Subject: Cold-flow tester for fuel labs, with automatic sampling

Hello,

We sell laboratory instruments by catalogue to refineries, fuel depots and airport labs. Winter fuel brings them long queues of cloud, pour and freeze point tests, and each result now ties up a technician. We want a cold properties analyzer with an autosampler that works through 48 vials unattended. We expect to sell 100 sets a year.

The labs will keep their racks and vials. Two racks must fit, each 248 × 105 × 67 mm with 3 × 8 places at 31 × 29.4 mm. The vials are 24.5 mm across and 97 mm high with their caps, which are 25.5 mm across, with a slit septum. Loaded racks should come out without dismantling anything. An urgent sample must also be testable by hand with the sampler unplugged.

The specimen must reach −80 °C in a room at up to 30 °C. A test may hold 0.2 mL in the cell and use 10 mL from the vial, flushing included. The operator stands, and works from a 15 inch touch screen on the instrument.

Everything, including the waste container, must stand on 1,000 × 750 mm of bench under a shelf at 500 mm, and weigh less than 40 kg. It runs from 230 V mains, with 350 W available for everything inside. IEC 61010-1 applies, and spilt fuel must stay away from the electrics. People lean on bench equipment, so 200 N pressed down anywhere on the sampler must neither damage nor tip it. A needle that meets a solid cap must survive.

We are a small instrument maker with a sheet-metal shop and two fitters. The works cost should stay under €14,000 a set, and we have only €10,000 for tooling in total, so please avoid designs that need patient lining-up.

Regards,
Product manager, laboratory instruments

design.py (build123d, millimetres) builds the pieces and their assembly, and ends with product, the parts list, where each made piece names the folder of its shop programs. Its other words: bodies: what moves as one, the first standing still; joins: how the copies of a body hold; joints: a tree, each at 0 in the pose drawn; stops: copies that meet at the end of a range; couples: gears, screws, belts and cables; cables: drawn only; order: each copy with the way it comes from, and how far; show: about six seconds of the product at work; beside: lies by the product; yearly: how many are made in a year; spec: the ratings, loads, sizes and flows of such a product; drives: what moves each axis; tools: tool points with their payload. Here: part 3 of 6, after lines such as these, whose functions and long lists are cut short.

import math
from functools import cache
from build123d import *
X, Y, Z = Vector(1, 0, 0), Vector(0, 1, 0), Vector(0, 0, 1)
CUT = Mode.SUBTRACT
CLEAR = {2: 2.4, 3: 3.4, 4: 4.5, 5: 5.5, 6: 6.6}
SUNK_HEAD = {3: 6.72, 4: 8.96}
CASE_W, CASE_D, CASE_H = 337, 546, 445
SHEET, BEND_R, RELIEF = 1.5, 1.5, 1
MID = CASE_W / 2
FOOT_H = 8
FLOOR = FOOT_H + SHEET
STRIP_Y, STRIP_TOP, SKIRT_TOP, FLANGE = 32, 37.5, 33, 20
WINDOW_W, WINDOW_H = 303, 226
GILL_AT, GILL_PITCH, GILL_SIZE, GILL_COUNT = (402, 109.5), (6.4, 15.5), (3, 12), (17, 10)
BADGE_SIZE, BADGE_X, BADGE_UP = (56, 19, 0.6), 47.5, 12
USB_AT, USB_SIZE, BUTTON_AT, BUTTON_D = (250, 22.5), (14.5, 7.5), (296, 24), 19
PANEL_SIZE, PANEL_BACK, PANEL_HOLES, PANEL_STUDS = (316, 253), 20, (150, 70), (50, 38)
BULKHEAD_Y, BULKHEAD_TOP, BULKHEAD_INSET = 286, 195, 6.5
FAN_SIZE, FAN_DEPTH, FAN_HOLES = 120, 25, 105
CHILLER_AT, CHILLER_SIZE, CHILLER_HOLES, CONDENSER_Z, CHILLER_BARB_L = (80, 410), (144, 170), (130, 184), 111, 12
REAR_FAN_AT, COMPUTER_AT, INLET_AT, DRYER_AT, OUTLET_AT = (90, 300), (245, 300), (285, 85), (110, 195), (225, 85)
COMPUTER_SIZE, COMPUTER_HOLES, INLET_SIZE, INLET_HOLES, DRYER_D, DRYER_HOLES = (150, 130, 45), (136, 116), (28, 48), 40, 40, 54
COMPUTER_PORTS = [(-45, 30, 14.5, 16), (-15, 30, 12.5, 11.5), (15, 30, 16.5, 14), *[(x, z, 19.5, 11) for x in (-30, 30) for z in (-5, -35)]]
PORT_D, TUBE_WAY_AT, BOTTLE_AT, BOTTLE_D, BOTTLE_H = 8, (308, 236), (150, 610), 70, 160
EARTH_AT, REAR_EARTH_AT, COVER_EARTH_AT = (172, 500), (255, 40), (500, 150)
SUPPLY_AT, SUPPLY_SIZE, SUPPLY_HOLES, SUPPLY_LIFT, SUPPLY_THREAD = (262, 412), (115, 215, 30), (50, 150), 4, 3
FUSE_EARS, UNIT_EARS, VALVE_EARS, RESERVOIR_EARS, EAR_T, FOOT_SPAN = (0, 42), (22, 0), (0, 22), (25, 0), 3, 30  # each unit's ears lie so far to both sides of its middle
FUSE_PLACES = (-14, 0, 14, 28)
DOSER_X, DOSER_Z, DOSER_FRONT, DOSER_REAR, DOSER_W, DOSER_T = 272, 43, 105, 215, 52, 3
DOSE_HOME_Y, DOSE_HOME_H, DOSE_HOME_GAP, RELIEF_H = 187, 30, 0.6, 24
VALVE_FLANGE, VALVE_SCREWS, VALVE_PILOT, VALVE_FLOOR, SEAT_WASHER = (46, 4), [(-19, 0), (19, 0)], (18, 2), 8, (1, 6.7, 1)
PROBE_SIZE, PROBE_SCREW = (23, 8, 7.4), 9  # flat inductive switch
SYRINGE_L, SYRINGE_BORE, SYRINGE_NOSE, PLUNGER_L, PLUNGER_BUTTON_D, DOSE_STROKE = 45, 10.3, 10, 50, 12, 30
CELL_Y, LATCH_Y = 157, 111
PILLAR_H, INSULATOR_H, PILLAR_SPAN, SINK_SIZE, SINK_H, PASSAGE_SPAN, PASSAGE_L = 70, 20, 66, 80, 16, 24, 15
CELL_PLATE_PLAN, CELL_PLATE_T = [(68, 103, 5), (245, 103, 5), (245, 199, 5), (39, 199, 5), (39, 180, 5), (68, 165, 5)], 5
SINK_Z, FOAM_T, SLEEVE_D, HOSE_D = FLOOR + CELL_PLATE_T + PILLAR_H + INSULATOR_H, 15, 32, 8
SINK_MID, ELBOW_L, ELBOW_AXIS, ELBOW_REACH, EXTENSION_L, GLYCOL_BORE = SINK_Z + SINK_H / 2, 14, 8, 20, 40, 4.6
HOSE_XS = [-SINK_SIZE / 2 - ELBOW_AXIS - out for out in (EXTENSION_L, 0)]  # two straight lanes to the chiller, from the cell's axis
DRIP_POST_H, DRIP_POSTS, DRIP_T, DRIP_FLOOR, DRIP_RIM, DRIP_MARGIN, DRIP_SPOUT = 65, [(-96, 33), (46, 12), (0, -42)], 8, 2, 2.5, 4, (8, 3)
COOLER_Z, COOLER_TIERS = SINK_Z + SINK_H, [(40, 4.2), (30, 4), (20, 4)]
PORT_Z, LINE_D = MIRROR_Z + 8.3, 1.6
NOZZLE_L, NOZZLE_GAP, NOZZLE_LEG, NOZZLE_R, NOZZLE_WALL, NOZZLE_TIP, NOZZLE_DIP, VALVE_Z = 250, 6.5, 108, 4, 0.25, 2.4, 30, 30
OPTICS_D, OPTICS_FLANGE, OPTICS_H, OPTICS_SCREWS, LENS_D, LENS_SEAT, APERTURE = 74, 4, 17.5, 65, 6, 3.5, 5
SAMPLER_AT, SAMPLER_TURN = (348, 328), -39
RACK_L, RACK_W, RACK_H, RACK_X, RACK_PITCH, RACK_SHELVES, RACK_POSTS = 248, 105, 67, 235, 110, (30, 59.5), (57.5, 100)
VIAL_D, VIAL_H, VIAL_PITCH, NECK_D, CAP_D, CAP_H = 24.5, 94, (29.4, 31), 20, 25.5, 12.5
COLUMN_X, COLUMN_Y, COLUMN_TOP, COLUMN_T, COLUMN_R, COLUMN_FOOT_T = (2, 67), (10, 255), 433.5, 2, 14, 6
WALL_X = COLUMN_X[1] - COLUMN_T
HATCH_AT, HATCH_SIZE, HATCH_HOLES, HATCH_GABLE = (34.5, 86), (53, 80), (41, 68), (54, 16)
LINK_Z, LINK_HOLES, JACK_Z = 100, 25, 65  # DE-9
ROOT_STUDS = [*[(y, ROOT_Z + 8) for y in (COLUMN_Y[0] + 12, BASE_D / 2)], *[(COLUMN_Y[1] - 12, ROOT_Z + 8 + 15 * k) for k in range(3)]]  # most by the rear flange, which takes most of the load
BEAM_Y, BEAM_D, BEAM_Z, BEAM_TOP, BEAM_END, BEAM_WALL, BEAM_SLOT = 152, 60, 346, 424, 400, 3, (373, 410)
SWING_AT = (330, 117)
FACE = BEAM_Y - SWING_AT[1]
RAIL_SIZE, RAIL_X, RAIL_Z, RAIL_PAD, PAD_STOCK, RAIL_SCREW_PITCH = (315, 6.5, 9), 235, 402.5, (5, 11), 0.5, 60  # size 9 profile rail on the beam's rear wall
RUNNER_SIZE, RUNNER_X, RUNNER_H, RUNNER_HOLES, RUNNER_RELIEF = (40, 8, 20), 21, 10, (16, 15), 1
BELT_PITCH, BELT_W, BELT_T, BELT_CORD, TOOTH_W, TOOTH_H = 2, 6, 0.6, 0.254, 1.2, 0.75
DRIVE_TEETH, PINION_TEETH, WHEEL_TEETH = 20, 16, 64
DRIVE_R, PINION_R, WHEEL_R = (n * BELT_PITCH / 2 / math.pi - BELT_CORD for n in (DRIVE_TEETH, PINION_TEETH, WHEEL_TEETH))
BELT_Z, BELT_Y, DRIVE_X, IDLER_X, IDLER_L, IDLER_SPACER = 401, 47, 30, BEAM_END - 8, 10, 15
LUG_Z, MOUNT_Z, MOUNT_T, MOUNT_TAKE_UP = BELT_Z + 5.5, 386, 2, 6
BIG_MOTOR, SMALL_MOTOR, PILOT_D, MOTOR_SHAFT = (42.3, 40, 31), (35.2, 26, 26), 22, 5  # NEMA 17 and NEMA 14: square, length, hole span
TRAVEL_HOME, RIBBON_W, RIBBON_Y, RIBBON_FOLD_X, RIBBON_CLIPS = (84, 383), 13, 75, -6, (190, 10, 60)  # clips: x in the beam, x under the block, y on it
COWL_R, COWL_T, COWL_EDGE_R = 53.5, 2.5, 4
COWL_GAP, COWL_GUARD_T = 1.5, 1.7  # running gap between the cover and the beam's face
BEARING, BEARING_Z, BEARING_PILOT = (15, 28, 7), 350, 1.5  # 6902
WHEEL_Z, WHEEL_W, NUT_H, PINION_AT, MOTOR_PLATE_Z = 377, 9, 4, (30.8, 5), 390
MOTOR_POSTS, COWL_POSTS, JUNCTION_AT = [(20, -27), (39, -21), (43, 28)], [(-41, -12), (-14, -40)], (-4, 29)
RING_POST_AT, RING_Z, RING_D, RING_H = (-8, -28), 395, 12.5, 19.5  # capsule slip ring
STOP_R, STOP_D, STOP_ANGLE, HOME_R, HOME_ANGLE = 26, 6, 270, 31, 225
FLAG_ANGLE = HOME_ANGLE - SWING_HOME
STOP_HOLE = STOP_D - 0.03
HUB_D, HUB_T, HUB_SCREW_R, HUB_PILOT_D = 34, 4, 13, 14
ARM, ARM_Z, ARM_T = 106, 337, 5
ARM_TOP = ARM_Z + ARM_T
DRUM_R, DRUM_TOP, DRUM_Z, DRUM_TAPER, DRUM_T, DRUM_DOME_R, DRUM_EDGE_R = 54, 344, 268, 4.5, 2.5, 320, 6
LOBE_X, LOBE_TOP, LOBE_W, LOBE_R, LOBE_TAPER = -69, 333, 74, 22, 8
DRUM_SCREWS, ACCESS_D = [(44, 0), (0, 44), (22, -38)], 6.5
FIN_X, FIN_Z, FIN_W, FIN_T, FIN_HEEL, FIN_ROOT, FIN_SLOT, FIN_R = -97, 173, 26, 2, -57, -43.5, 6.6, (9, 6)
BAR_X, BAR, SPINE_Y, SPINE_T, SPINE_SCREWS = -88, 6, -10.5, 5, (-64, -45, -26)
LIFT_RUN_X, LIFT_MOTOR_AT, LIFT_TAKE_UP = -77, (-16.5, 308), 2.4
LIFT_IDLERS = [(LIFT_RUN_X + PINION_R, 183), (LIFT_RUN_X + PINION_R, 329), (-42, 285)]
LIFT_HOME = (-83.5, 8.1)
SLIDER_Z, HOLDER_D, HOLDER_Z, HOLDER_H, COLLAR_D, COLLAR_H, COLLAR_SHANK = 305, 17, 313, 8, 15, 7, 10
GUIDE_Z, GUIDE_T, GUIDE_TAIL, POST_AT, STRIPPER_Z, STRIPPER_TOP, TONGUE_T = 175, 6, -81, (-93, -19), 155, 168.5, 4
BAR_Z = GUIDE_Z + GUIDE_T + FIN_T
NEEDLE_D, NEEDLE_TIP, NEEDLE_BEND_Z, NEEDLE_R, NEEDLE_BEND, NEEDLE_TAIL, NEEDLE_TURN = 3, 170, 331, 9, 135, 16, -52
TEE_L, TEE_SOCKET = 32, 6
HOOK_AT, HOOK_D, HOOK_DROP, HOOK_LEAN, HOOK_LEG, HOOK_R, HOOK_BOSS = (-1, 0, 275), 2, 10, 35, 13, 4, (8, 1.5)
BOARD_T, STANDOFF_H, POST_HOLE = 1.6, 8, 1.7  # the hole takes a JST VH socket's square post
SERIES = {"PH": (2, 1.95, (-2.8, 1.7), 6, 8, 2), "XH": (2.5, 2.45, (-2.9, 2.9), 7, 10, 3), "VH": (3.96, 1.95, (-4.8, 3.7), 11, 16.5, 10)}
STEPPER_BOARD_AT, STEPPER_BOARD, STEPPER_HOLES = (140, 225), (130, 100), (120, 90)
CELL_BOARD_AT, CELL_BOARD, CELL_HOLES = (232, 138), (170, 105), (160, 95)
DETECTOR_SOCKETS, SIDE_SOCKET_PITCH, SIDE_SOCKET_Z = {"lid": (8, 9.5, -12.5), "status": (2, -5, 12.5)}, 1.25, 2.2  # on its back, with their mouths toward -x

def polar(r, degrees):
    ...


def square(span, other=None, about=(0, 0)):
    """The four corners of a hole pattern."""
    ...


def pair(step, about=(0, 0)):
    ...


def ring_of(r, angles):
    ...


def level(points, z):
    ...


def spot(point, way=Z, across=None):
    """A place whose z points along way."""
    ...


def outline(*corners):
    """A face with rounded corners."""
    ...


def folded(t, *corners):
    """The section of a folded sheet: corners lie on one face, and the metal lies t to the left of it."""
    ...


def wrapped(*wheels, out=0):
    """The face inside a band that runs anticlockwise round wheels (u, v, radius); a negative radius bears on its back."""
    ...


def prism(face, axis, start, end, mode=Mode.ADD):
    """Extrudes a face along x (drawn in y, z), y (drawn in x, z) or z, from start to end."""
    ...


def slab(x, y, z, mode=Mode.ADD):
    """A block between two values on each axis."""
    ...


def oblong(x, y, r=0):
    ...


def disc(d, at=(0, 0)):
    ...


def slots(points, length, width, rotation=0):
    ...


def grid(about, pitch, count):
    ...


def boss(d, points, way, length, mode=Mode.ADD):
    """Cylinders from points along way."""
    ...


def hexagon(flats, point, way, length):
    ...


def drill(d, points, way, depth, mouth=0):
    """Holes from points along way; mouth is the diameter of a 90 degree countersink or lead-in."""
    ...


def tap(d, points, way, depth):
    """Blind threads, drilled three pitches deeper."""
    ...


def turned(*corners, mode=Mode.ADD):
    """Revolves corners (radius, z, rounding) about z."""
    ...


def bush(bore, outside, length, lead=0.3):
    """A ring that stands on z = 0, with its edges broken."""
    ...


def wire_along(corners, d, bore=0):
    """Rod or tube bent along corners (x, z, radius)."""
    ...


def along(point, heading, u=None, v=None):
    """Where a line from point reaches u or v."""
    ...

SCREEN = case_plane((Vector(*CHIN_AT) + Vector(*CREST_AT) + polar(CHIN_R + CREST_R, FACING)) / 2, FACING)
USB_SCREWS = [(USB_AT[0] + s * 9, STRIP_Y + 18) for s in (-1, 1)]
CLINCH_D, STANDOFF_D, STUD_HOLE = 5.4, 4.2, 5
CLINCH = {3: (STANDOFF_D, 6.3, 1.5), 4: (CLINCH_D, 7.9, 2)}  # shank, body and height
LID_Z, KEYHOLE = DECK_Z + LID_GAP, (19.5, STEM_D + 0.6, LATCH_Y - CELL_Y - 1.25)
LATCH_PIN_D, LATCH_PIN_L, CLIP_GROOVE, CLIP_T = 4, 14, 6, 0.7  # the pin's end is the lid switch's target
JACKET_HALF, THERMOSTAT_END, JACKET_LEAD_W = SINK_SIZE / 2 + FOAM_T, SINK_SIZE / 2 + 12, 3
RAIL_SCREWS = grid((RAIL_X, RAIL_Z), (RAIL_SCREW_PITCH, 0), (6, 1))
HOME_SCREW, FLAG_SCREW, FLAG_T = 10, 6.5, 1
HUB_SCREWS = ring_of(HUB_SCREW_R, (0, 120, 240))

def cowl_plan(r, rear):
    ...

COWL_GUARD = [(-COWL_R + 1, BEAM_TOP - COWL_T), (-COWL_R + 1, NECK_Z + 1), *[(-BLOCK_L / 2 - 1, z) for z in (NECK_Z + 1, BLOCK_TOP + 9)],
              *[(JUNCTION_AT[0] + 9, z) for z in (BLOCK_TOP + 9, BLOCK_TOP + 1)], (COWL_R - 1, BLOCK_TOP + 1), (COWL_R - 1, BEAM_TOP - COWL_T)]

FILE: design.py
def make_carriage_cover():
    with BuildPart() as piece:
        prism(cowl_plan(COWL_R, FACE - COWL_GAP), "z", BEAM_Z, BEAM_TOP)
        fillet(piece.edges().group_by(Axis.Z)[-1].filter_by(lambda e: e.center().Y < FACE - 2), COWL_EDGE_R)
        prism(cowl_plan(COWL_R - COWL_T, FACE), "z", BEAM_Z, BEAM_TOP - COWL_T, CUT)
        prism(outline(*COWL_GUARD), "y", FACE - COWL_GAP - COWL_GUARD_T, FACE - COWL_GAP)  # keeps fingers in the beam from the swing belt
        boss(11, level(COWL_POSTS, BEAM_TOP - 4), Z, 2)
        drill(CLEAR[3], level(COWL_POSTS, BEAM_TOP), -Z, 4, SUNK_HEAD[3])
    return piece.part


def make_home_flag():  # origin under the blade
    with BuildPart() as piece:
        prism(folded(FLAG_T, (-FLAG_T / 2, 21), (-FLAG_T / 2, 0, 2 * FLAG_T), (FLAG_SCREW + 3.5, 0)), "y", -3, 3)
        drill(CLEAR[2], [(FLAG_SCREW, 0, 0)], Z, FLAG_T)
    return piece.part


# ================================================================ Sampler: arm and needle, about the swing axis
SPINE_MID = SPINE_Y + SPINE_T / 2
GUIDE_SCREWS = [(BAR_X, 0), (BAR_X + 3.5, SPINE_MID)]
HOLDER_MID = HOLDER_Z + HOLDER_H / 2


def make_arm_plate():  # closes drum and fin from above
    half, nose = FIN_W / 2 - FIN_T - 0.3, FIN_X + FIN_T + 0.3
    with BuildPart() as piece:
        boss(2 * (DRUM_R - DRUM_T - 0.8), [(0, 0, ARM_Z)], Z, ARM_T)
        prism(outline((0, -half), (0, half), (nose, half, FIN_R[0] - FIN_T), (nose, -half, FIN_R[0] - FIN_T)), "z", ARM_Z, ARM_TOP)
        drill(HUB_PILOT_D, [(0, 0, ARM_Z)], Z, ARM_T)
        drill(3, level(HUB_SCREWS, ARM_Z), Z, ARM_T)
        drill(CLEAR[3], level(DRUM_SCREWS, ARM_Z), Z, ARM_T)
        drill(CLEAR[3], level([(BAR_X, 0), *[(x, SPINE_MID) for x in SPINE_SCREWS]], ARM_TOP), -Z, ARM_T)
        drill(STOP_HOLE, [(STOP_R, 0, ARM_Z)], Z, ARM_T)
        drill(2, level([*ring_of(HOME_R + FLAG_SCREW, [FLAG_ANGLE]), (LIFT_HOME[0] + HOME_SCREW, LIFT_HOME[1])], ARM_Z), Z, ARM_T)
    return piece.part


def make_spine():  # carries the needle's motor and idlers; the motor's slots tension the belt
    front = BAR_X - 0.5
    with BuildPart() as piece:
        prism(outline((front, BAR_Z), (GUIDE_TAIL + 2.5, BAR_Z), (GUIDE_TAIL + 2.5, 178.5, 1), (-66, 178.5, 4), (-53, 277, 5), (-36, 277, 4), (-30, 288, 3), (5, 288, 3), (5, ARM_Z), (front, ARM_Z)), "y", SPINE_Y, SPINE_Y + SPINE_T)
        prism(slots([LIFT_MOTOR_AT], PILOT_D + 0.4 + LIFT_TAKE_UP, PILOT_D + 0.4), "y", SPINE_Y, SPINE_Y + SPINE_T, CUT)
        prism(slots(square(SMALL_MOTOR[2], about=LIFT_MOTOR_AT), 3.6 + LIFT_TAKE_UP, 3.6), "y", SPINE_Y, SPINE_Y + SPINE_T, CUT)
        drill(3, [(x, SPINE_Y, z) for x, z in LIFT_IDLERS], Y, SPINE_T)
        tap(3, [(x, SPINE_MID, ARM_Z) for x in SPINE_SCREWS], -Z, 7)
        tap(3, [(*GUIDE_SCREWS[1], BAR_Z)], Z, 6)
    return piece.part


def make_guide_bar():
    with BuildPart() as piece:
        slab((-BAR / 2, BAR / 2), (-BAR / 2, BAR / 2), (0, ARM_Z - BAR_Z))
        tap(3, [(0, 0, 0)], Z, 7)
        tap(3, [(0, 0, ARM_Z - BAR_Z)], -Z, 7)
    return piece.part


def make_slider():
    front, rear, half = BAR_X - 5.5, LIFT_RUN_X - BELT_T - 0.1, -SPINE_Y - SPINE_T - 0.4
    with BuildPart() as piece:
        prism(oblong((front, BAR_X + 5.5), (-half, half), 1), "z", SLIDER_Z, ARM_Z)
        slab((BAR_X, LIFT_RUN_X + 3), (-half, BELT_W / 2 + 0.5), (HOLDER_Z, HOLDER_Z + HOLDER_H))
        slab((rear, LIFT_RUN_X), (-BELT_W / 2, half), (HOLDER_Z, HOLDER_Z + HOLDER_H), CUT)
        drill(TOOTH_W, [(LIFT_RUN_X + TOOTH_H - TOOTH_W / 2, -BELT_W / 2, HOLDER_MID + (k + 0.5) * BELT_PITCH) for k in range(-2, 2)], Y, 2 * half)  # the belt's teeth lock in these
        prism(outline((front + 1, HOLDER_Z), (front + 1, ARM_Z - 1), (FIN_X - 1, ARM_Z - 1, 1), (FIN_X - 1, HOLDER_Z + HOLDER_H + 4, 3), (FIN_X - 3, HOLDER_Z + HOLDER_H), (FIN_X - 3, HOLDER_Z)), "y", -FIN_SLOT / 2 + 0.5, FIN_SLOT / 2 - 0.5)
        boss(HOLDER_D, [(-ARM, 0, HOLDER_Z)], Z, HOLDER_H)
        slab((LIFT_HOME[0] - 0.7, LIFT_HOME[0] + 0.7), (half - 1, LIFT_HOME[1] + 2), (HOLDER_Z + HOLDER_H, ARM_Z - 5))  # home flag
        slab((BAR_X - BAR / 2 - 0.1, BAR_X + BAR / 2 + 0.1), (-BAR / 2 - 0.1, BAR / 2 + 0.1), (SLIDER_Z, ARM_Z), CUT)
        drill(COLLAR_SHANK + 0.2, [(-ARM, 0, HOLDER_Z)], Z, HOLDER_H)
        drill(3.2, [(-ARM, 0, HOLDER_MID)], Y, HOLDER_D)
    return piece.part


def make_needle_collar():  # z = 0 bears under the holder
    with BuildPart() as piece:
        turned((NEEDLE_D / 2 + 0.05, -COLLAR_H), (COLLAR_D / 2 - 0.5, -COLLAR_H), (COLLAR_D / 2, 0.5 - COLLAR_H), (COLLAR_D / 2, 0), (COLLAR_SHANK / 2, 0),
               (COLLAR_SHANK / 2, HOLDER_H + 0.5), (COLLAR_SHANK / 2 - 0.5, HOLDER_H + 1), (NEEDLE_D / 2 + 0.05, HOLDER_H + 1))
        drill(3, [(0, 0, HOLDER_H / 2)], Y, COLLAR_SHANK)
    return piece.part


NEEDLE_REACH = NEEDLE_R * math.tan(math.radians(NEEDLE_BEND / 2))
NEEDLE_WAY = polar(1, 90 - NEEDLE_BEND)
NEEDLE_KNEE = (0, NEEDLE_BEND_Z - NEEDLE_TIP + NEEDLE_REACH, NEEDLE_R)
NEEDLE_END = Vector(*NEEDLE_KNEE[:2]) + NEEDLE_WAY * (NEEDLE_REACH + NEEDLE_TAIL)
NEEDLE_PATH, NEEDLE_WALL, NEEDLE_BEVEL = [(0, 0), NEEDLE_KNEE, (NEEDLE_END.X, NEEDLE_END.Y)], 0.8, 0.5
TONGUE, POST_BOSS_D = wrapped((-ARM, 0, 8), (*POST_AT, 5.5)), 11


def make_needle():  # origin at its tip, which is bevelled all round for slit septa
    with BuildPart() as piece:
        wire_along(NEEDLE_PATH, NEEDLE_D, NEEDLE_D - 2 * NEEDLE_WALL)
        turned((NEEDLE_D / 2 - NEEDLE_BEVEL, 0), (NEEDLE_D, 0), (NEEDLE_D, NEEDLE_D / 2 + NEEDLE_BEVEL), mode=CUT)
    return piece.part


def make_needle_guide():
    with BuildPart() as piece:
        prism(wrapped((-ARM, 0, 9.5), (*POST_AT, 6.5), (GUIDE_TAIL - 2.3, -11, 2), (GUIDE_TAIL - 2.3, 8, 2)), "z", GUIDE_Z, GUIDE_Z + GUIDE_T)
        drill(NEEDLE_D + 0.3, [(-ARM, 0, GUIDE_Z)], Z, GUIDE_T)
        drill(CLEAR[4], [(*POST_AT, GUIDE_Z)], Z, GUIDE_T)
        drill(CLEAR[3], level(GUIDE_SCREWS, GUIDE_Z), Z, GUIDE_T)
    return piece.part


def make_stripper():  # holds the vial back as the needle leaves it
    with BuildPart() as piece:
        prism(TONGUE, "z", STRIPPER_TOP - TONGUE_T, STRIPPER_TOP)
        boss(POST_BOSS_D, [(*POST_AT, STRIPPER_Z)], Z, STRIPPER_TOP - TONGUE_T - STRIPPER_Z)
        drill(NEEDLE_D + 1.5, [(-ARM, 0, STRIPPER_Z)], Z, STRIPPER_TOP - STRIPPER_Z)
        drill(4, [(*POST_AT, STRIPPER_Z)], Z, STRIPPER_TOP - STRIPPER_Z)
    return piece.part


@cache
def fin_body(wall):
    root, top = along((FIN_HEEL, FIN_Z), math.degrees(math.atan2(DRUM_Z - FIN_Z, FIN_ROOT - FIN_HEEL)), v=ARM_TOP + 10), ARM_TOP + 10
    with BuildPart(mode=Mode.PRIVATE) as body:
        prism(outline((FIN_X + wall, top), (FIN_X + wall, FIN_Z - 20), (FIN_X + 12, FIN_Z - 20), (FIN_X + 12, FIN_Z + wall), (FIN_HEEL - wall, FIN_Z + wall, 10 - wall), (root[0] - wall, top)), "y", wall - FIN_W / 2, FIN_W / 2 - wall)
        sides = body.edges().filter_by(lambda e: abs(e.center().Y) > 1)
        fillet(sides.filter_by(lambda e: e.center().X > FIN_X + 13 and e.center().Z < top - 1), FIN_R[1] - wall)
        fillet(body.edges().filter_by(Axis.Z).filter_by(lambda e: e.center().X < FIN_X + wall + 0.1), FIN_R[0] - wall)
    return body.part


def make_fin():
    half, seat = FIN_W / 2, GUIDE_Z + GUIDE_T
    with BuildPart() as room:
        add(fin_body(FIN_T))
        slab((FIN_X, GUIDE_TAIL + FIN_T), (-half, half), (FIN_Z - 30, BAR_Z), CUT)
    with BuildPart() as piece:
        add(fin_body(0))
        add(room.part, mode=CUT)
        slab((FIN_X, GUIDE_TAIL), (-half, half), (FIN_Z - 30, seat), CUT)
        slab((FIN_X, 0), (-half, half), (ARM_TOP, ARM_TOP + 20), CUT)
        slab((-DRUM_R - 0.3, 0), (-half, half), (DRUM_Z + 8, ARM_TOP), CUT)
        slab((FIN_X, FIN_X + FIN_T + 1), (-FIN_SLOT / 2, FIN_SLOT / 2), (BAR_Z, ARM_TOP), CUT)
        drill(CLEAR[3], level(GUIDE_SCREWS, seat), Z, FIN_T)
    return piece.part


@cache
def drum_body(wall):
    """Round at the back, drawn out to a lobe toward the fin, tapering to a shallow dome."""
    def plan(z):
        down = (DRUM_TOP - z) / (DRUM_TOP - DRUM_Z)
        x, y = LOBE_X + LOBE_TAPER * down + LOBE_R, LOBE_W / 2 - DRUM_TAPER * down - LOBE_R
        return Pos(0, 0, z) * wrapped((0, 0, DRUM_R - DRUM_TAPER * down), (x, y, LOBE_R), (x, -y, LOBE_R), out=-wall)
    with BuildPart(mode=Mode.PRIVATE) as body:
        loft([plan(DRUM_Z - 5), plan(DRUM_TOP)], ruled=True)
        with Locations(spot((-4, 0, DRUM_Z + DRUM_DOME_R), X)):
            Sphere(DRUM_DOME_R - wall, rotation=(0, 0, 90), mode=Mode.INTERSECT)
        fillet(body.edges().filter_by(lambda e: e.bounding_box().max.Z < DRUM_Z + 15), DRUM_EDGE_R - wall)
    return body.part


def make_drum():
    with BuildPart() as shoulder:
        prism(outline((LOBE_X - 10, LOBE_TOP - 12), (LOBE_X + 1.2, LOBE_TOP - 12), (LOBE_X + 1.2, LOBE_TOP, 5), (10, LOBE_TOP), (10, DRUM_TOP + 1), (LOBE_X - 10, DRUM_TOP + 1)), "y", -DRUM_R - 5, DRUM_R + 5)
        drill(2 * DRUM_R + 0.4, [(0, 0, DRUM_Z)], Z, 100)
    with BuildPart() as room:
        add(drum_body(DRUM_T))
        slab((LOBE_X, DRUM_R), (-DRUM_R, DRUM_R), (LOBE_TOP - DRUM_T, DRUM_TOP), CUT)
        boss(2 * (DRUM_R - DRUM_T - 0.5), [(0, 0, LOBE_TOP - DRUM_T - 1)], Z, 20)
    with BuildPart() as piece:
        add(drum_body(0))
        add(shoulder.part, mode=CUT)
        add(room.part, mode=CUT)
        for x, y in DRUM_SCREWS:
            out = Vector(x, y).normalized() * (DRUM_R - DRUM_T - 3.6)
            prism(wrapped((x, y, 4), (out.X, out.Y, 4)), "z", ARM_Z - 12, ARM_Z)
        drill(2.3, level(DRUM_SCREWS, ARM_Z), -Z, 12)
        half = FIN_W / 2 + 0.4
        prism(outline((LOBE_X - 5, -half), (FIN_ROOT + 2, -half, FIN_R[1]), (FIN_ROOT + 2, half, FIN_R[1]), (LOBE_X - 5, half)), "z", DRUM_Z - 5, DRUM_TOP, CUT)
        boss(HOOK_BOSS[0], [(*HOOK_AT[:2], DRUM_Z - HOOK_BOSS[1])], Z, HOOK_AT[2] + 2 - DRUM_Z + HOOK_BOSS[1])
        drill(HOOK_D + 0.1, [HOOK_AT], -Z, 10)
    return piece.part


def hook_path():
    knee = Vector(0, -HOOK_DROP)
    first = knee + polar(HOOK_LEG + HOOK_R, 270 - HOOK_LEAN)
    second = first + polar(2 * HOOK_R, 180 - HOOK_LEAN)
    end = second + polar(HOOK_R + 8, 90 - HOOK_LEAN)
    return [(0, 0), *[(p.X, p.Y, HOOK_R) for p in (knee, first, second)], (end.X, end.Y)]


def make_tube_hook():  # origin at its upper end
    with BuildPart() as piece:
        wire_along(hook_path(), HOOK_D)
    return piece.part


# ================================================================ Standard parts
HEADS = {"ISO4762": {2: (3.8, 2), 3: (5.5, 3), 4: (7, 4), 6: (10, 6)}, "ISO7380": {3: (5.7, 1.65), 4: (7.6, 2.2)}, "ISO7045": {3: (5.6, 2.4), 4: (8, 3.1)}, "TAPPING": {2.9: (5.5, 2.4)}}
NUTS = {"ISO4032 M4": (4, 7, 3.2), "ISO10511 M4": (4, 7, 5), "ISO4035 M8x1": (8, 13, 4), "panel nut M19x1": (19, 22, 3), "lock nut M15x1": (15, 20, NUT_H)}


@cache
def make_standard(name):
    kind, size = name.split()
    d, length = [*map(float, size.lstrip("M").split("x")), 0][:2]
    r = d / 2
    with BuildPart() as piece:
        if kind in HEADS:
            head, high = HEADS[kind][d][0] / 2, HEADS[kind][d][1]
            crown = {"ISO4762": [(head, high - 0.1 * d), (head - 0.1 * d, high)], "ISO7380": [(head, 0.15 * high), (0.75 * head, 0.7 * high), (0.42 * head, high)]}.get(kind, [(head, 0.45 * high), (0.6 * head, high)])
            turned((0, -length), (0.78 * r, -length), (r, 0.12 * d - length), (r, 0), (head, 0), *crown, (0, high))
            if kind in ("ISO7045", "TAPPING"):
                slab((-r, r), (-0.12 * d, 0.12 * d), (0.45 * high, high), CUT)
                slab((-0.12 * d, 0.12 * d), (-r, r), (0.45 * high, high), CUT)
            else:
                prism(Face(Wire.make_polygon(level(ring_of(0.38 * d, range(0, 360, 60)), 0))), "z", 0.4 * high, high, CUT)
        elif kind == "ISO10642":
            turned((0, -length), (r, -length), (r, r - SUNK_HEAD[d] / 2), (SUNK_HEAD[d] / 2, 0), (0, 0))
            prism(Face(Wire.make_polygon(level(ring_of(0.38 * d, range(0, 360, 60)), 0))), "z", -0.44 * d, 0, CUT)
        elif kind in ("ISO4026", "ROD"):
            turned((0, -length), (0.78 * r, -length), (r, 0.12 * d - length), (r, 0), (0, 0))
        elif kind in ("ISO2338", "ISO8734", "STUD"):
            turned((0, 0), (r, 0), (r, length - 0.1 * d), (0.8 * r, length), (0, length))
        elif kind == "CLINCH":
            shank, body, high = CLINCH[d]
            turned((r, -0.9), (shank / 2, -0.9), (shank / 2, 0), (body / 2, 0), (body / 2, high), (r, high))
        elif kind == "STANDOFF":
            turned((r, 0), (STANDOFF_D / 2, 0), (STANDOFF_D / 2, length), (r, length))
        elif kind == "FOOT":
            turned((0, -length), (0.84 * r, -length), (r, 0), (0, 0))
    return piece.part


@cache
def make_nut(name):
    d, flats, high = NUTS[name]
    with BuildPart() as piece:
        hexagon(flats, (0, 0, 0), Z, high)
        drill(d, [(0, 0, 0)], Z, high)
    return piece.part


@cache
def make_sleeve(bore, outside, length):
    """Bushes, spacers, bearing rings, bumpers and ground shafts."""
    with BuildPart() as piece:
        if bore:
            bush(bore, outside, length, min(0.3, (outside - bore) / 10))
        else:
            turned((0, 0), (outside / 2 - 0.5, 0), (outside / 2, 0.5), (outside / 2, length - 0.5), (outside / 2 - 0.5, length), (0, length))
    return piece.part


@cache
def make_pillar(d, length):
    """Hexagon spacer: its stud points down from z = 0, and its top is tapped."""
    with BuildPart() as piece:
        hexagon(1.5 * d + 1, (0, 0, 0), Z, length)
        boss(d, [(0, 0, 0)], -Z, 2 * d - 1)
        drill(d, [(0, 0, length)], -Z, 3 * d)
    return piece.part


@cache
def make_revolved(*corners):
    with BuildPart() as piece:
        turned(*corners)
    return piece.part


def make_seal(bore, cord):
    with BuildPart() as piece:
        Torus((bore + cord) / 2, cord / 2)
    return piece.part


def make_clip():  # DIN 6799
    with BuildPart() as piece:
        bush(CLIP_GROOVE, 12, CLIP_T, 0.05)
        slab((-2.6, 2.6), (0, 6), (0, CLIP_T), CUT)
    return piece.part


@cache
def make_lamp():
    with BuildPart() as piece:
        turned((0, 0), (1.9, 0), (1.9, 1), (1.5, 1), (1.5, 5.16, 1.45), (0, 5.16))
        slab((-1.5, 1.5), (-0.25, 0.25), (-4, 0))
    return piece.part


@cache
def make_socket(series, poles):  # JST PH, XH or VH with its keyed plug
    pitch, end, (front, back), high, mated, _ = SERIES[series]
    half = (poles - 1) * pitch / 2 + end
    with BuildPart() as piece:
        slab((-half, half), (front, back), (0, high))
        slab((0.8 - half, half - 0.8), (front + 0.9, back - 0.9), (0, mated))
        slab((-0.6, 0.6), (front, front + 0.9), (0, mated - 1))
    return piece.part


@cache
def make_side_socket(poles):  # JST GH, side entry, with its latched plug; origin in the middle of its pads, its mouth toward -x
    half = ((poles - 1) * SIDE_SOCKET_PITCH + 4.5) / 2
    with BuildPart() as piece:
        slab((-2.7, 1.35), (-half, half), (0, 4.25))
        slab((-5.8, 0), (1 - half, half - 1), (0.5, 3.4))
        slab((-5.3, 0), (-1, 1), (0.5, 4.25))
    return piece.part

# ================================================================ Bought units of the drives
def motor_body(size, length, span):
    half, cut = size / 2, size / 9
    prism(outline(*[p for a, b in ((1, 1), (-1, 1), (-1, -1), (1, -1)) for p in [(a * half, b * (half - cut)), (a * (half - cut), b * half)][::a * b]]), "z", -length, 0)
    boss(PILOT_D, [(0, 0, 0)], Z, 2)
    drill(3, level(square(span), 0), -Z, 4.5)


@cache
def make_stator(size, length, span):
    with BuildPart() as piece:
        motor_body(size, length, span)
        drill(MOTOR_SHAFT + 0.06, [(0, 0, 2)], -Z, length)
        drill(0.6 * size + 0.2, [(0, 0, -6.9)], -Z, length - 13.8)
    return piece.part


@cache
def make_rotor(size, length, shaft):
    with BuildPart() as piece:
        boss(MOTOR_SHAFT, [(0, 0, shaft)], -Z, shaft + length - 3)
        boss(0.6 * size, [(0, 0, -7)], -Z, length - 14)
        slab((MOTOR_SHAFT / 2 - 0.5, MOTOR_SHAFT), (-3, 3), (4, shaft), CUT)
    return piece.part


def toothed(teeth, r, flange):
    """A GT2 rim between two flanges, about z = 0."""
    half = BELT_W / 2 + 0.5
    boss(2 * r, [(0, 0, -half)], Z, 2 * half)
    boss(1.2, level(ring_of(r - 0.15, [360 * k / teeth for k in range(teeth)]), -half), Z, 2 * half, CUT)
    boss(flange, [(0, 0, -half - 1), (0, 0, half)], Z, 1)


@cache
def make_pulley(teeth, r, flange):
    with BuildPart() as piece:
        toothed(teeth, r, flange)
        boss(flange, [(0, 0, -4.5)], -Z, 6)
        drill(MOTOR_SHAFT + 0.02, [(0, 0, 4.5)], -Z, 15)
        drill(3, [(0, 0, -7.5)], X, flange)
    return piece.part


def make_swing_wheel():
    with BuildPart() as piece:
        toothed(WHEEL_TEETH, WHEEL_R, 2 * WHEEL_R + 4)
        drill(BEARING[0] + 0.02, [(0, 0, -WHEEL_W / 2)], Z, WHEEL_W)
        drill(3, [(0, 0, 0)], Y, WHEEL_R + 1)
    return piece.part


def make_idler():
    half = BELT_W / 2 + 0.4
    return make_revolved((2.53, -half - 0.9), (6.5, -half - 0.9), (6.5, -half), (PINION_R, -half), (PINION_R, half), (6.5, half), (6.5, half + 0.9), (2.53, half + 0.9))


def make_belt(*wheels):
    with BuildPart() as piece:
        prism(wrapped(*wheels, out=BELT_T) - wrapped(*wheels), "z", -BELT_W / 2, BELT_W / 2)
    return piece.part


@cache
def make_home_sensor():
    with BuildPart() as piece:
        slab((-5.5, HOME_SCREW + 3), (-2.5, 2.5), (0, 2.5))
        slab((-5.5, 5.5), (-2.5, 2.5), (0, 10))
        slab((-1.5, 1.5), (-2.5, 2.5), (2.5, 10), CUT)
        drill(CLEAR[2], [(HOME_SCREW, 0, 0)], Z, 2.5)
    return piece.part


@cache
def make_ribbon_clip():  # the flat cable runs through it along x
    half = RIBBON_W / 2
    with BuildPart() as piece:
        slab((-6, 6), (-half - 1.5, half + 1.5), (0, 4.5))
        slab((-6, 6), (-half - 0.2, half + 0.2), (1.7, 3.3), CUT)
    return piece.part


def make_cable_clip():  # the lid's cable is pressed in from above, and lies along x
    with BuildPart() as piece:
        slab((-4, 4), (-4, 4), (0, 4.5))
        drill(2.5, [(-4, 0, SIDE_SOCKET_Z)], X, 8)
        slab((-4, 4), (-0.9, 0.9), (SIDE_SOCKET_Z, 4.5), CUT)
    return piece.part


def make_rail():  # origin in the middle of its seat; it stands out toward -y
    length, high, wide = RAIL_SIZE
    with BuildPart() as piece:
        slab((-length / 2, length / 2), (-high, 0), (-wide / 2, wide / 2))
        drill(3, [(x - RAIL_X, 0, 0) for x, _ in RAIL_SCREWS], -Y, high)
    return piece.part


def make_runner():  # origin on the rail's seat
    length, thick, wide = RUNNER_SIZE
    with BuildPart() as piece:
        slab((-length / 2, length / 2), (-RUNNER_H, thick - RUNNER_H), (-wide / 2, wide / 2))
        slab((-length / 2, length / 2), (-RAIL_SIZE[1] - 0.02, 0), (-RAIL_SIZE[2] / 2 - 0.02, RAIL_SIZE[2] / 2 + 0.02), CUT)
        drill(3, [(x, -RUNNER_H, z) for x, z in square(*RUNNER_HOLES)], Y, 3)
    return piece.part


def make_ring_stator():  # its arm rests on a post
    with BuildPart() as piece:
        boss(RING_D, [(0, 0, 0)], Z, RING_H)
        prism(wrapped((0, 0, RING_D / 2 - 1), (*RING_POST_AT, 4)), "z", 0, 1.5)
        drill(5.06, [(0, 0, 0)], Z, RING_H - 3)
        drill(CLEAR[3], [(*RING_POST_AT, 0)], Z, 1.5)
    return piece.part


def make_ring_rotor():
    return make_revolved((0, -8), (3.75, -8), (3.75, -0.2), (2.5, -0.2), (2.5, RING_H - 3.2), (0, RING_H - 3.2))


@cache
def make_probe():  # flat inductive switch; it senses at its -x end
    length, wide, high = PROBE_SIZE
    with BuildPart() as piece:
        prism(oblong((-wide / 2, length - wide / 2), (-wide / 2, wide / 2), 0.5), "z", 0, high)
        drill(CLEAR[3], [(PROBE_SCREW, 0, 0)], Z, high)
    return piece.part


def make_junction():
    with BuildPart() as piece:
        prism(oblong((-8, 8), (-5.5, 5.5), 1), "z", 0, 8)
        drill(CLEAR[3], [(0, 0, 0)], Z, 8)
    return piece.part


def make_serial_socket():  # DE-9, seated behind its panel
    with BuildPart() as piece:
        prism(oblong((-15.4, 15.4), (-6.3, 6.3), 1), "z", -6, 0)
        prism(outline((-7.5, -4, 2), (7.5, -4, 2), (8.8, 4, 2), (-8.8, 4, 2)), "z", -12, 6)
        drill(3, [(s * LINK_HOLES / 2, 0, 0) for s in (-1, 1)], -Z, 6)
    return piece.part


def make_tee():  # compression tee for 3 mm tube, its branch capped; origin at the mouth
    with BuildPart() as piece:
        boss(7, [(0, 0, 0)], Z, TEE_L)
        for start, way, length in (((0, 0, 0.8), Z, 10), ((0, 0, TEE_L - 10.8), Z, 10), ((0, 0, TEE_L / 2 - 3), Z, 6), ((6, 0, TEE_L / 2), X, 6.5)):
            hexagon(9.5, start, way, length)
        boss(6, [(0, 0, TEE_L / 2)], X, 7)
        drill(NEEDLE_D, [(0, 0, 0)], Z, TEE_SOCKET)
        drill(LINE_D + 0.1, [(0, 0, 0)], Z, TEE_L)
    return piece.part


# ================================================================ Racks and vials
def vial_places(y):
    return grid((RACK_X, y), VIAL_PITCH, (8, 3))


def make_rack():
    x, y = RACK_L / 2 - 2, RACK_W / 2 - 2
    with BuildPart() as piece:
        prism(oblong((-x - 2, x + 2), (-y - 2, y + 2), 8) - [Pos(p) * Rot(0, 0, 45) * oblong((-2.5, 2.5), (-2.5, 2.5)) for p in grid((0, 0), (VIAL_PITCH[0] / 2, VIAL_PITCH[1] / 2), (16, 6))], "z", 0, 3)
        for z in RACK_SHELVES:
            prism(oblong((-x, x), (-y, y), 10), "z", z, z + 3)
            drill(VIAL_D + 1.5, level(grid((0, 0), VIAL_PITCH, (8, 3)), z), Z, 3)
        for a in (-1, 1):
            window = oblong((-19, 19), (6, RACK_SHELVES[0] + 3))
            prism(outline((-36.5, 3), (36.5, 3), (36.5, RACK_H, 2), (21, RACK_H, 2), (21, RACK_H - 3), (-21, RACK_H - 3), (-21, RACK_H, 2), (-36.5, RACK_H, 2)) - window, "x", *sorted((a * x, a * (x + 2))))
            for y_snap in (-28.5, 28.5):
                for z in RACK_SHELVES:
                    slab((a * (x + 1), a * (x + 2)), (y_snap - 2.5, y_snap + 2.5), (z - 0.5, z + 3.5), CUT)  # the shelves snap in here
            near, far = RACK_POSTS
            posts = [(near - 7.5, 3), (far + 7.5, 3), (far + 7.5, RACK_H, 2), (far - 7.5, RACK_H, 2), (far - 7.5, 7), (near + 7.5, 7), (near + 7.5, RACK_H, 2), (near - 7.5, RACK_H, 2)]
            for b in (-1, 1):
                prism(outline(*[(a * c[0], *c[1:]) for c in posts]), "y", *sorted((b * y, b * (y + 2))))
                for post in RACK_POSTS:
                    for z in RACK_SHELVES:
                        slab((a * post - 2, a * post + 2), (b * (y + 1), b * (y + 2)), (z, z + 3), CUT)
    return piece.part


def make_vial():
    r, neck, shoulder = VIAL_D / 2, NECK_D / 2, VIAL_H - CAP_H - 3
    return make_revolved((0, 0), (r, 0, 2), (r, shoulder, 3), (neck, shoulder + 3, 2), (neck, VIAL_H), (neck - 2.5, VIAL_H), (neck - 2.5, shoulder + 2), (r - 1.2, shoulder - 2), (r - 1.2, 1.5), (0, 1.5))


def make_vial_cap():  # open top over a slit septum; z = 0 lies on the vial's mouth
    return make_revolved((NECK_D / 2, 2.5 - CAP_H), (CAP_D / 2, 2.5 - CAP_H), (CAP_D / 2, 2.5, 1.2), (6, 2.5), (6, 1), (NEEDLE_D / 2 + 0.2, 1), (NEEDLE_D / 2 + 0.2, 0), (NECK_D / 2, 0))


def make_fuel(depth):
    way = NEEDLE_D / 2 + 0.2
    return make_revolved((0, 1.5), (VIAL_D / 2 - 1.25, 1.5), (VIAL_D / 2 - 1.25, depth), (way, depth), (way, 2.5), (0, 2.5))


# ================================================================ Bought units of the analyzer
def make_display():  # z = 0 is the glass
    with BuildPart() as piece:
        for (w, h), front, back in (((WINDOW_W - 0.8, WINDOW_H - 0.8), 0, -SHEET), ((WINDOW_W + 10, WINDOW_H + 7), -SHEET, -6), (PANEL_SIZE, -6, -PANEL_BACK), ((240, 170), -PANEL_BACK, -38)):
            prism(oblong((-w / 2, w / 2), (-h / 2, h / 2), 1), "z", back, front)
        drill(4, level(square(2 * PANEL_HOLES[0], 2 * PANEL_HOLES[1]), -PANEL_BACK), Z, 8)
    return piece.part


def make_badge():
    with BuildPart() as piece:
        prism(oblong(*[(-s / 2, s / 2) for s in BADGE_SIZE[:2]], 2.5), "z", 0, BADGE_SIZE[2])
    return piece.part


def make_usb_socket():  # USB-A; origin on the floor behind the strip
    z = USB_AT[1] - FLOOR
    with BuildPart() as piece:
        slab((-14, 14), (0, 25), (0, z + 6))
        slab((-6.7, 6.7), (-SHEET, 0), (z - 3.1, z + 3.1))
        slab((-6.25, 6.25), (-SHEET, 8), (z - 2.6, z + 2.6), CUT)
        slab((-5.5, 5.5), (-1, 8), (z + 0.2, z + 2))
        slab((-14, 14), (0, 2), (0, 2), CUT)
        drill(4, [(x - USB_AT[0], y - STRIP_Y - SHEET, 0) for x, y in USB_SCREWS], Z, 8)
    return piece.part


def make_button():
    return make_revolved((0, -32), (8, -32), (8, -20), (BUTTON_D / 2, -20), (BUTTON_D / 2, 0), (11, 0), (11, 0.5), (8.2, 2), (7.3, 2), (7.3, 1), (7, 1), (7, 2, 0.4), (0, 2))


def ears(step):
    """A foot with a hole for a floor stud at each end."""
    prism(wrapped(*[(*p, 6) for p in pair(step)]), "z", 0, EAR_T)
    drill(STUD_HOLE, level(pair(step), 0), Z, EAR_T)


def barbs(d, points, way, length):
    """Push-on nipples for hose of bore d, each with the nut that locks its hose."""
    boss(d, points, way, length)
    for p in points:
        hexagon(d + 4, Vector(p) + way * length / 2, way, length / 2)
    drill(0.75 * d, points, way, length)


def ferrules(points, way):
    """Ports for 1.6 tube."""
    for p in points:
        hexagon(7, p, way, 8)


def make_power_supply():
    w, length, high = SUPPLY_SIZE
    with BuildPart() as piece:
        prism(oblong((-w / 2, w / 2), (-length / 2, length / 2), 2), "z", 0, high)
        slab((-45, 50), (-78, -66), (high, high + 5))
        slab((0, 45), (72, 84), (high, high + 5))
        prism(slots(grid((0, 0), (9, 36), (10, 3)), 30, 4, 90), "z", high - 1, high, CUT)
        drill(4, level(square(*SUPPLY_HOLES), 0), Z, SUPPLY_THREAD)
    return piece.part


def make_computer():  # z = 0 lies on the rear panel
    w, high, depth = COMPUTER_SIZE
    with BuildPart() as piece:
        prism(oblong((-w / 2, w / 2), (-high / 2, high / 2), 3), "z", -depth, 0)
        for x in range(-30, 31, 10):
            slab((x - 2.5, x + 2.5), (10, high / 2), (-depth, 8 - depth), CUT)
        for x, y, a, b in COMPUTER_PORTS:
            slab((-x - a / 2, -x + a / 2), (y - b / 2, y + b / 2), (0, 2.5))
            slab((1 - x - a / 2, -x + a / 2 - 1), (1 + y - b / 2, y + b / 2 - 1), (-6, 2.5), CUT)
        drill(4, level(square(*COMPUTER_HOLES), 0), -Z, 8)
    return piece.part


def make_inlet():  # IEC 60320 C14 with fuse drawer and rocker
    w, high = INLET_SIZE
    with BuildPart() as piece:
        prism(oblong((-w / 2, w / 2), (-high / 2, high / 2), 2), "z", -30, 2.5)
        prism(oblong((-INLET_HOLES / 2 - 5, INLET_HOLES / 2 + 5), (-high / 2 - 2, high / 2 + 2), 3), "z", -8, 0)
        prism(outline((-12, -22), (12, -22), (12, -10), (7.5, -5.5), (-7.5, -5.5), (-12, -10)), "z", -15, 2.5, CUT)
        for x, y in ((-7, -16), (7, -16), (0, -12)):
            slab((x - 1, x + 1), (y - 2, y + 2), (-15, -2))
        slab((-9, 9), (9, 21), (2.5, 5))
        drill(4, [(s * INLET_HOLES / 2, 0, 0) for s in (-1, 1)], -Z, 8)
    return piece.part


def make_dryer():  # its cartridge unscrews from outside
    with BuildPart() as piece:
        boss(DRYER_D, [(0, 0, 7)], -Z, 141)
        prism(slots([(0, 0)], DRYER_HOLES + 14, DRYER_D + 6), "z", -8, 0)
        barbs(2.5, [(s * 8, 0, -134) for s in (-1, 1)], -Z, 10)
        drill(4, [(s * DRYER_HOLES / 2, 0, 0) for s in (-1, 1)], -Z, 8)
    return piece.part


@cache
def make_fan():
    half = FAN_SIZE / 2
    with BuildPart() as piece:
        prism(oblong((-half, half), (-half, half), 7), "z", 0, FAN_DEPTH)
        drill(FAN_SIZE - 5, [(0, 0, 0)], Z, FAN_DEPTH)
        boss(42, [(0, 0, 0)], Z, FAN_DEPTH - 2)
        slab((-half + 1, half - 1), (-2, 2), (0, 3))
        slab((-2, 2), (-half + 1, half - 1), (0, 3))
        with Locations(*[Rot(0, 0, 360 * k / 7) * Pos(37, 0, 13.5) * Rot(35, 0, 0) for k in range(7)]):
            Box(36, 26, 1.2)
        drill(CLEAR[4], level(square(FAN_HOLES), 0), Z, FAN_DEPTH)
    return piece.part


def make_chiller():  # compressor, condenser, fan, pump and lagged tank on one base; origin on the floor
    (x, y), half, middle, side = (s / 2 for s in CHILLER_SIZE), FAN_SIZE / 2, CONDENSER_Z - FLOOR, GILL_AT[0] - CHILLER_AT[1]
    ports, lagging = [(MID + at - CHILLER_AT[0], -y, SINK_MID - FLOOR) for at in HOSE_XS], SLEEVE_D / 2 + 2
    with BuildPart() as piece:
        prism(oblong((-x, x), (-y, y), 5), "z", 0, 10)
        slab((-x, 27 - x), (side - half, side + half), (10, middle + half + 15))
        prism(slots(grid((side, middle), (6, 0), (18, 1)), FAN_SIZE, 3.5, 90), "x", -x, 27 - x, CUT)
        prism(oblong((side - half, side + half), (middle - half, middle + half), 7) - disc(FAN_SIZE - 5, (side, middle)), "x", 27 - x, 27 + FAN_DEPTH - x)
        boss(42, [(27 - x, side, middle)], X, FAN_DEPTH)
        boss(56, [(30, 42, 10)], Z, 85)
        prism(oblong((-10, x - 2), (5 - y, -10), 8), "z", 10, 140)
        boss(28, [(30, -35, 140)], Z, 10)
        slab((ports[0][0] - lagging, ports[1][0] + lagging), (-y - CHILLER_BARB_L, 13 - y), (ports[0][2] - lagging, ports[0][2] + lagging))  # the barbs lie inside the lagging
        drill(14, ports, -Y, CHILLER_BARB_L)
        barbs(6, ports, -Y, CHILLER_BARB_L)
        prism(oblong(*[(-s / 2 - 7, s / 2 + 7) for s in CHILLER_HOLES], 5), "z", 0, EAR_T)
        drill(STUD_HOLE, level(square(*CHILLER_HOLES), 0), Z, EAR_T)
    return piece.part


def make_fuse_block():
    with BuildPart() as piece:
        prism(oblong((-15, 15), (-35, 35), 3), "z", 0, 28)
        ears(FUSE_EARS)
        for y in FUSE_PLACES:
            slab((5, 10), (y - 5.5, y + 5.5), (28, 34))
    return piece.part


def make_diaphragm_pump(liquid):
    ports = [(0, s * 12, 36) for s in (-1, 1)]
    with BuildPart() as piece:
        prism(oblong((-15, 15), (-27, 27), 3), "z", 0, 36)
        ferrules(ports, Z) if liquid else barbs(2.5, ports, Z, 8)
        ears(UNIT_EARS)
    return piece.part


def make_regulator():
    with BuildPart() as piece:
        prism(oblong((-15, 15), (-22, 22), 3), "z", 0, 36)
        boss(14, [(0, 0, 36)], Z, 22)
        barbs(2.5, [(0, s * 16, 36) for s in (-1, 1)], Z, 8)
        ears(UNIT_EARS)
    return piece.part


def make_drain_valve():
    with BuildPart() as piece:
        prism(oblong((-12, 12), (-15, 15), 2), "z", 0, 36)
        ferrules([(-6, -8, 36), (6, -8, 36), (0, 8, 36)], Z)
        ears(VALVE_EARS)
    return piece.part


def make_relief_valve():  # the line to the cup leaves at its top, the spill line at its side
    with BuildPart() as piece:
        boss(5, [(0, 0, 0)], -Z, 6)
        boss(14, [(0, 0, 0)], Z, RELIEF_H)
        ferrules([(0, 0, RELIEF_H)], Z)
        ferrules([(-6, 0, RELIEF_H - 6)], -X)
    return piece.part


def make_waste_bottle():
    r, cap = BOTTLE_D / 2, BOTTLE_H - 22
    return make_revolved((0, 0), (r, 0, 5), (r, cap - 20, 10), (20, cap), (25, cap), (25, BOTTLE_H, 2), (0, BOTTLE_H), (0, BOTTLE_H - 3), (18, BOTTLE_H - 3), (18, cap - 1), (r - 1.5, cap - 21, 9), (r - 1.5, 1.5, 4), (0, 1.5))


def make_reservoir():
    with BuildPart() as piece:
        boss(36, [(0, -50, 23)], Y, 100)
        slab((-10, 10), (-25, 25), (0, 12))
        slab((-5, 5), (-36, 36), (30, 42))
        ferrules([(0, y, 42) for y in (-30, -10)], Z)
        barbs(2.5, [(0, y, 42) for y in (10, 30)], Z, 8)
        boss(16, [(0, 50, 23)], Y, 14)  # pressure switch
        ears(RESERVOIR_EARS)
    return piece.part


def make_pulse_valve():
    z = VALVE_Z - FLOOR - CELL_PLATE_T
    with BuildPart() as piece:
        prism(oblong((-12, 12), (-21, 21), 2), "z", 0, 46)
        hexagon(8, (-12, 0, z), -X, 6)
        drill(LINE_D, [(-12, 0, z)], -X, 6)
        barbs(2.5, [(0, -21, z)], -Y, 8)
        drill(4, level(pair((0, FOOT_SPAN / 2)), 0), Z, 8)
    return piece.part


def make_sample_valve():  # z = 0 is its flange, which two screws hold to the bracket
    with BuildPart() as piece:
        prism(oblong((-15, 15), (-15, 15), 2), "z", -30, 0)
        prism(oblong((-VALVE_FLANGE[0] / 2, VALVE_FLANGE[0] / 2), (-15, 15), 2), "z", -VALVE_FLANGE[1], 0)
        drill(CLEAR[3], level(VALVE_SCREWS, 0), -Z, VALVE_FLANGE[1])
        boss(VALVE_PILOT[0], [(0, 0, 0)], Z, VALVE_PILOT[1])
        boss(24, [(0, 0, -30)], -Z, 28)
        hexagon(7, (-8, 15, -15), Y, 7)
        drill(5, [(8, 15, -15)], -Y, 7)
        drill(PORT_D, [(0, 0, -VALVE_FLOOR)], Z, VALVE_FLOOR + VALVE_PILOT[1])
        drill(SEAT_WASHER[0], [(0, 0, -VALVE_FLOOR)], -Z, 7)
    return piece.part


def make_syringe():  # its steel nose seals on a PTFE washer on the port's floor, while its shoulder, z = 0, stays 1 clear of the valve
    return make_revolved((0.5, -SYRINGE_NOSE), (PORT_D / 2, -SYRINGE_NOSE), (PORT_D / 2, 0), (7.5, 0), (7.5, SYRINGE_L), (SYRINGE_BORE / 2, SYRINGE_L), (SYRINGE_BORE / 2, 5), (0.5, 5))


def make_plunger():
    r = SYRINGE_BORE / 2 - 0.02
    return make_revolved((0, 0), (r, 0), (r, 8), (3, 8), (3, PLUNGER_L - 8), (PLUNGER_BUTTON_D / 2, PLUNGER_L - 8), (PLUNGER_BUTTON_D / 2, PLUNGER_L), (2, PLUNGER_L), (2, PLUNGER_L - 7), (0, PLUNGER_L - 7))


ACTUATOR_NOSE = DOSER_REAR - DOSER_FRONT - DOSER_T - 5 - DOSE_STROKE - PLUNGER_L


def make_actuator():
    with BuildPart() as piece:
        motor_body(BIG_MOTOR[0], 36, BIG_MOTOR[2])
        boss(14, [(0, 0, 0)], Z, ACTUATOR_NOSE)
        drill(6.06, [(0, 0, ACTUATOR_NOSE)], -Z, ACTUATOR_NOSE + 34)
    return piece.part


def make_actuator_rod():
    return make_revolved((0, -54), (3, -54), (3, 0), (2, 0), (2, 6), (0, 6))


def make_cooler():
    with BuildPart() as piece:
        z = 0
        for size, high in COOLER_TIERS:
            slab((-size / 2, size / 2), (-size / 2, size / 2), (z, z + high))
            z += high
    return piece.part


@cache
def make_fitting(thread, shank, flats, head, tail, bore):
    """A threaded shank under a hexagon, with a tail for hose or ferrule."""
    with BuildPart() as piece:
        boss(thread, [(0, 0, 0)], -Z, shank)
        hexagon(flats, (0, 0, 0), Z, head)
        if tail:
            boss(min(thread, 6), [(0, 0, head)], Z, tail)
        if bore:
            drill(bore, [(0, 0, -shank)], Z, shank + head + tail)
    return piece.part


@cache
def make_elbow():  # its body swivels on its screw, so that the barb can point along y
    with BuildPart() as piece:
        boss(PORT_D, [(0, 0, 0)], -Z, 7)
        hexagon(12, (0, 0, 0), Z, ELBOW_L)
        boss(6, [(0, 0, ELBOW_AXIS)], Y, ELBOW_REACH)
        drill(GLYCOL_BORE, [(0, 0, -7)], Z, 7 + ELBOW_AXIS + 3)
        drill(GLYCOL_BORE, [(0, 0, ELBOW_AXIS)], Y, ELBOW_REACH)
    return piece.part


def make_extension():
    with BuildPart() as piece:
        add(make_fitting(PORT_D, 7, 12, EXTENSION_L, 0, GLYCOL_BORE))
        drill(PORT_D, [(0, 0, EXTENSION_L)], -Z, 9)
    return piece.part


def make_grommet(way, hole, wall, rim):
    bore, neck, lip = way / 2, hole / 2, hole / 2 + 1.5
    return make_revolved((bore, -rim), (lip, -rim, rim / 2), (lip, 0), (neck, 0), (neck, wall), (lip, wall), (lip, wall + rim, rim / 2), (bore, wall + rim))


def make_ring_terminal():
    with BuildPart() as piece:
        prism(wrapped((0, 0, 4.5), (9, 0, 2)), "z", 0, 0.8)
        boss(4.4, [(7, 0, 2.4)], X, 7)
        drill(4.3, [(0, 0, 0)], Z, 0.8)
    return piece.part


# ================================================================ Where things stand
HERE = Location()
SAMPLER = Location((*SAMPLER_AT, 0), (0, 0, SAMPLER_TURN))
HEAD = SAMPLER * Pos(*SWING_AT)
CELL = Pos(MID, CELL_Y)
LID = CELL * Pos(0, 0, LID_Z)
DISPLAY = SCREEN.location
OVER = Rot(180, 0, 0)
REAR = lambda at, y=CASE_D - SHEET: spot((at[0], y, at[1]), Y, -X)
DOSER = lambda y, way=Y: spot((DOSER_X, y, DOSER_Z), way, X * -way.Y)
ON_FLOOR = lambda at: Pos(*at, FLOOR)
EARTHS = [Pos(*EARTH_AT, FOOT_H), spot((REAR_EARTH_AT[0], CASE_D, REAR_EARTH_AT[1]), -Y, X), spot((CASE_W, *COVER_EARTH_AT), -X, -Z)]
SYRINGE_Y = DOSER_FRONT - VALVE_FLOOR + SEAT_WASHER[2] + SYRINGE_NOSE
BUTTON_Y = SYRINGE_Y + 5 + DOSE_STROKE / 2 + PLUNGER_L
ELBOWS = [CELL * spot((x + ELBOW_AXIS, s * PASSAGE_SPAN / 2, SINK_MID), -X, Z) for x, s in zip(HOSE_XS, (-1, 1))]
CHILLER_FACE, DRIP_Z = CHILLER_AT[1] - CHILLER_SIZE[1] / 2 - CHILLER_BARB_L, FLOOR + CELL_PLATE_T + DRIP_POST_H
SLEEVE_L = CHILLER_FACE - CELL_Y - JACKET_HALF
DETECTOR_BACK = LID * Pos(0, 0, OPTICS_H + BOARD_T)
SIDE_SOCKETS = {name: DETECTOR_BACK * Pos(x, -y) for name, (_, x, y) in DETECTOR_SOCKETS.items()}
ROOT_STUD_PLACES = [SAMPLER * spot((WALL_X, y, z), -X) for y, z in ROOT_STUDS]
BRACKETS = [DISPLAY * Rot(0, 0, turn) * Pos(MID - SHEET, 0, -PANEL_BACK) for turn in (0, 180)]
CELL_BOARD_PLACE = spot((CELL_BOARD_AT[0], BULKHEAD_Y + STANDOFF_H, CELL_BOARD_AT[1]), Y, -X)
STEPPER_BOARD_PLACE = SAMPLER * spot((WALL_X - STANDOFF_H, *STEPPER_BOARD_AT), -X, -Y)
HATCH = SAMPLER * spot((HATCH_AT[0], COLUMN_Y[0], HATCH_AT[1]), -Y, X)
LINK = SAMPLER * spot((HATCH_AT[0], COLUMN_Y[1] - COLUMN_T, LINK_Z), Y, Z)
JACKS = [REAR(OUTLET_AT, CASE_D), SAMPLER * spot((HATCH_AT[0], COLUMN_Y[1], JACK_Z), Y)]
TRAVEL_MOTOR = SAMPLER * Pos(DRIVE_X, SWING_AT[1] + BELT_Y, MOUNT_Z)
SWING_MOTOR = HEAD * Pos(*PINION_AT, MOTOR_PLATE_Z + 3) * OVER
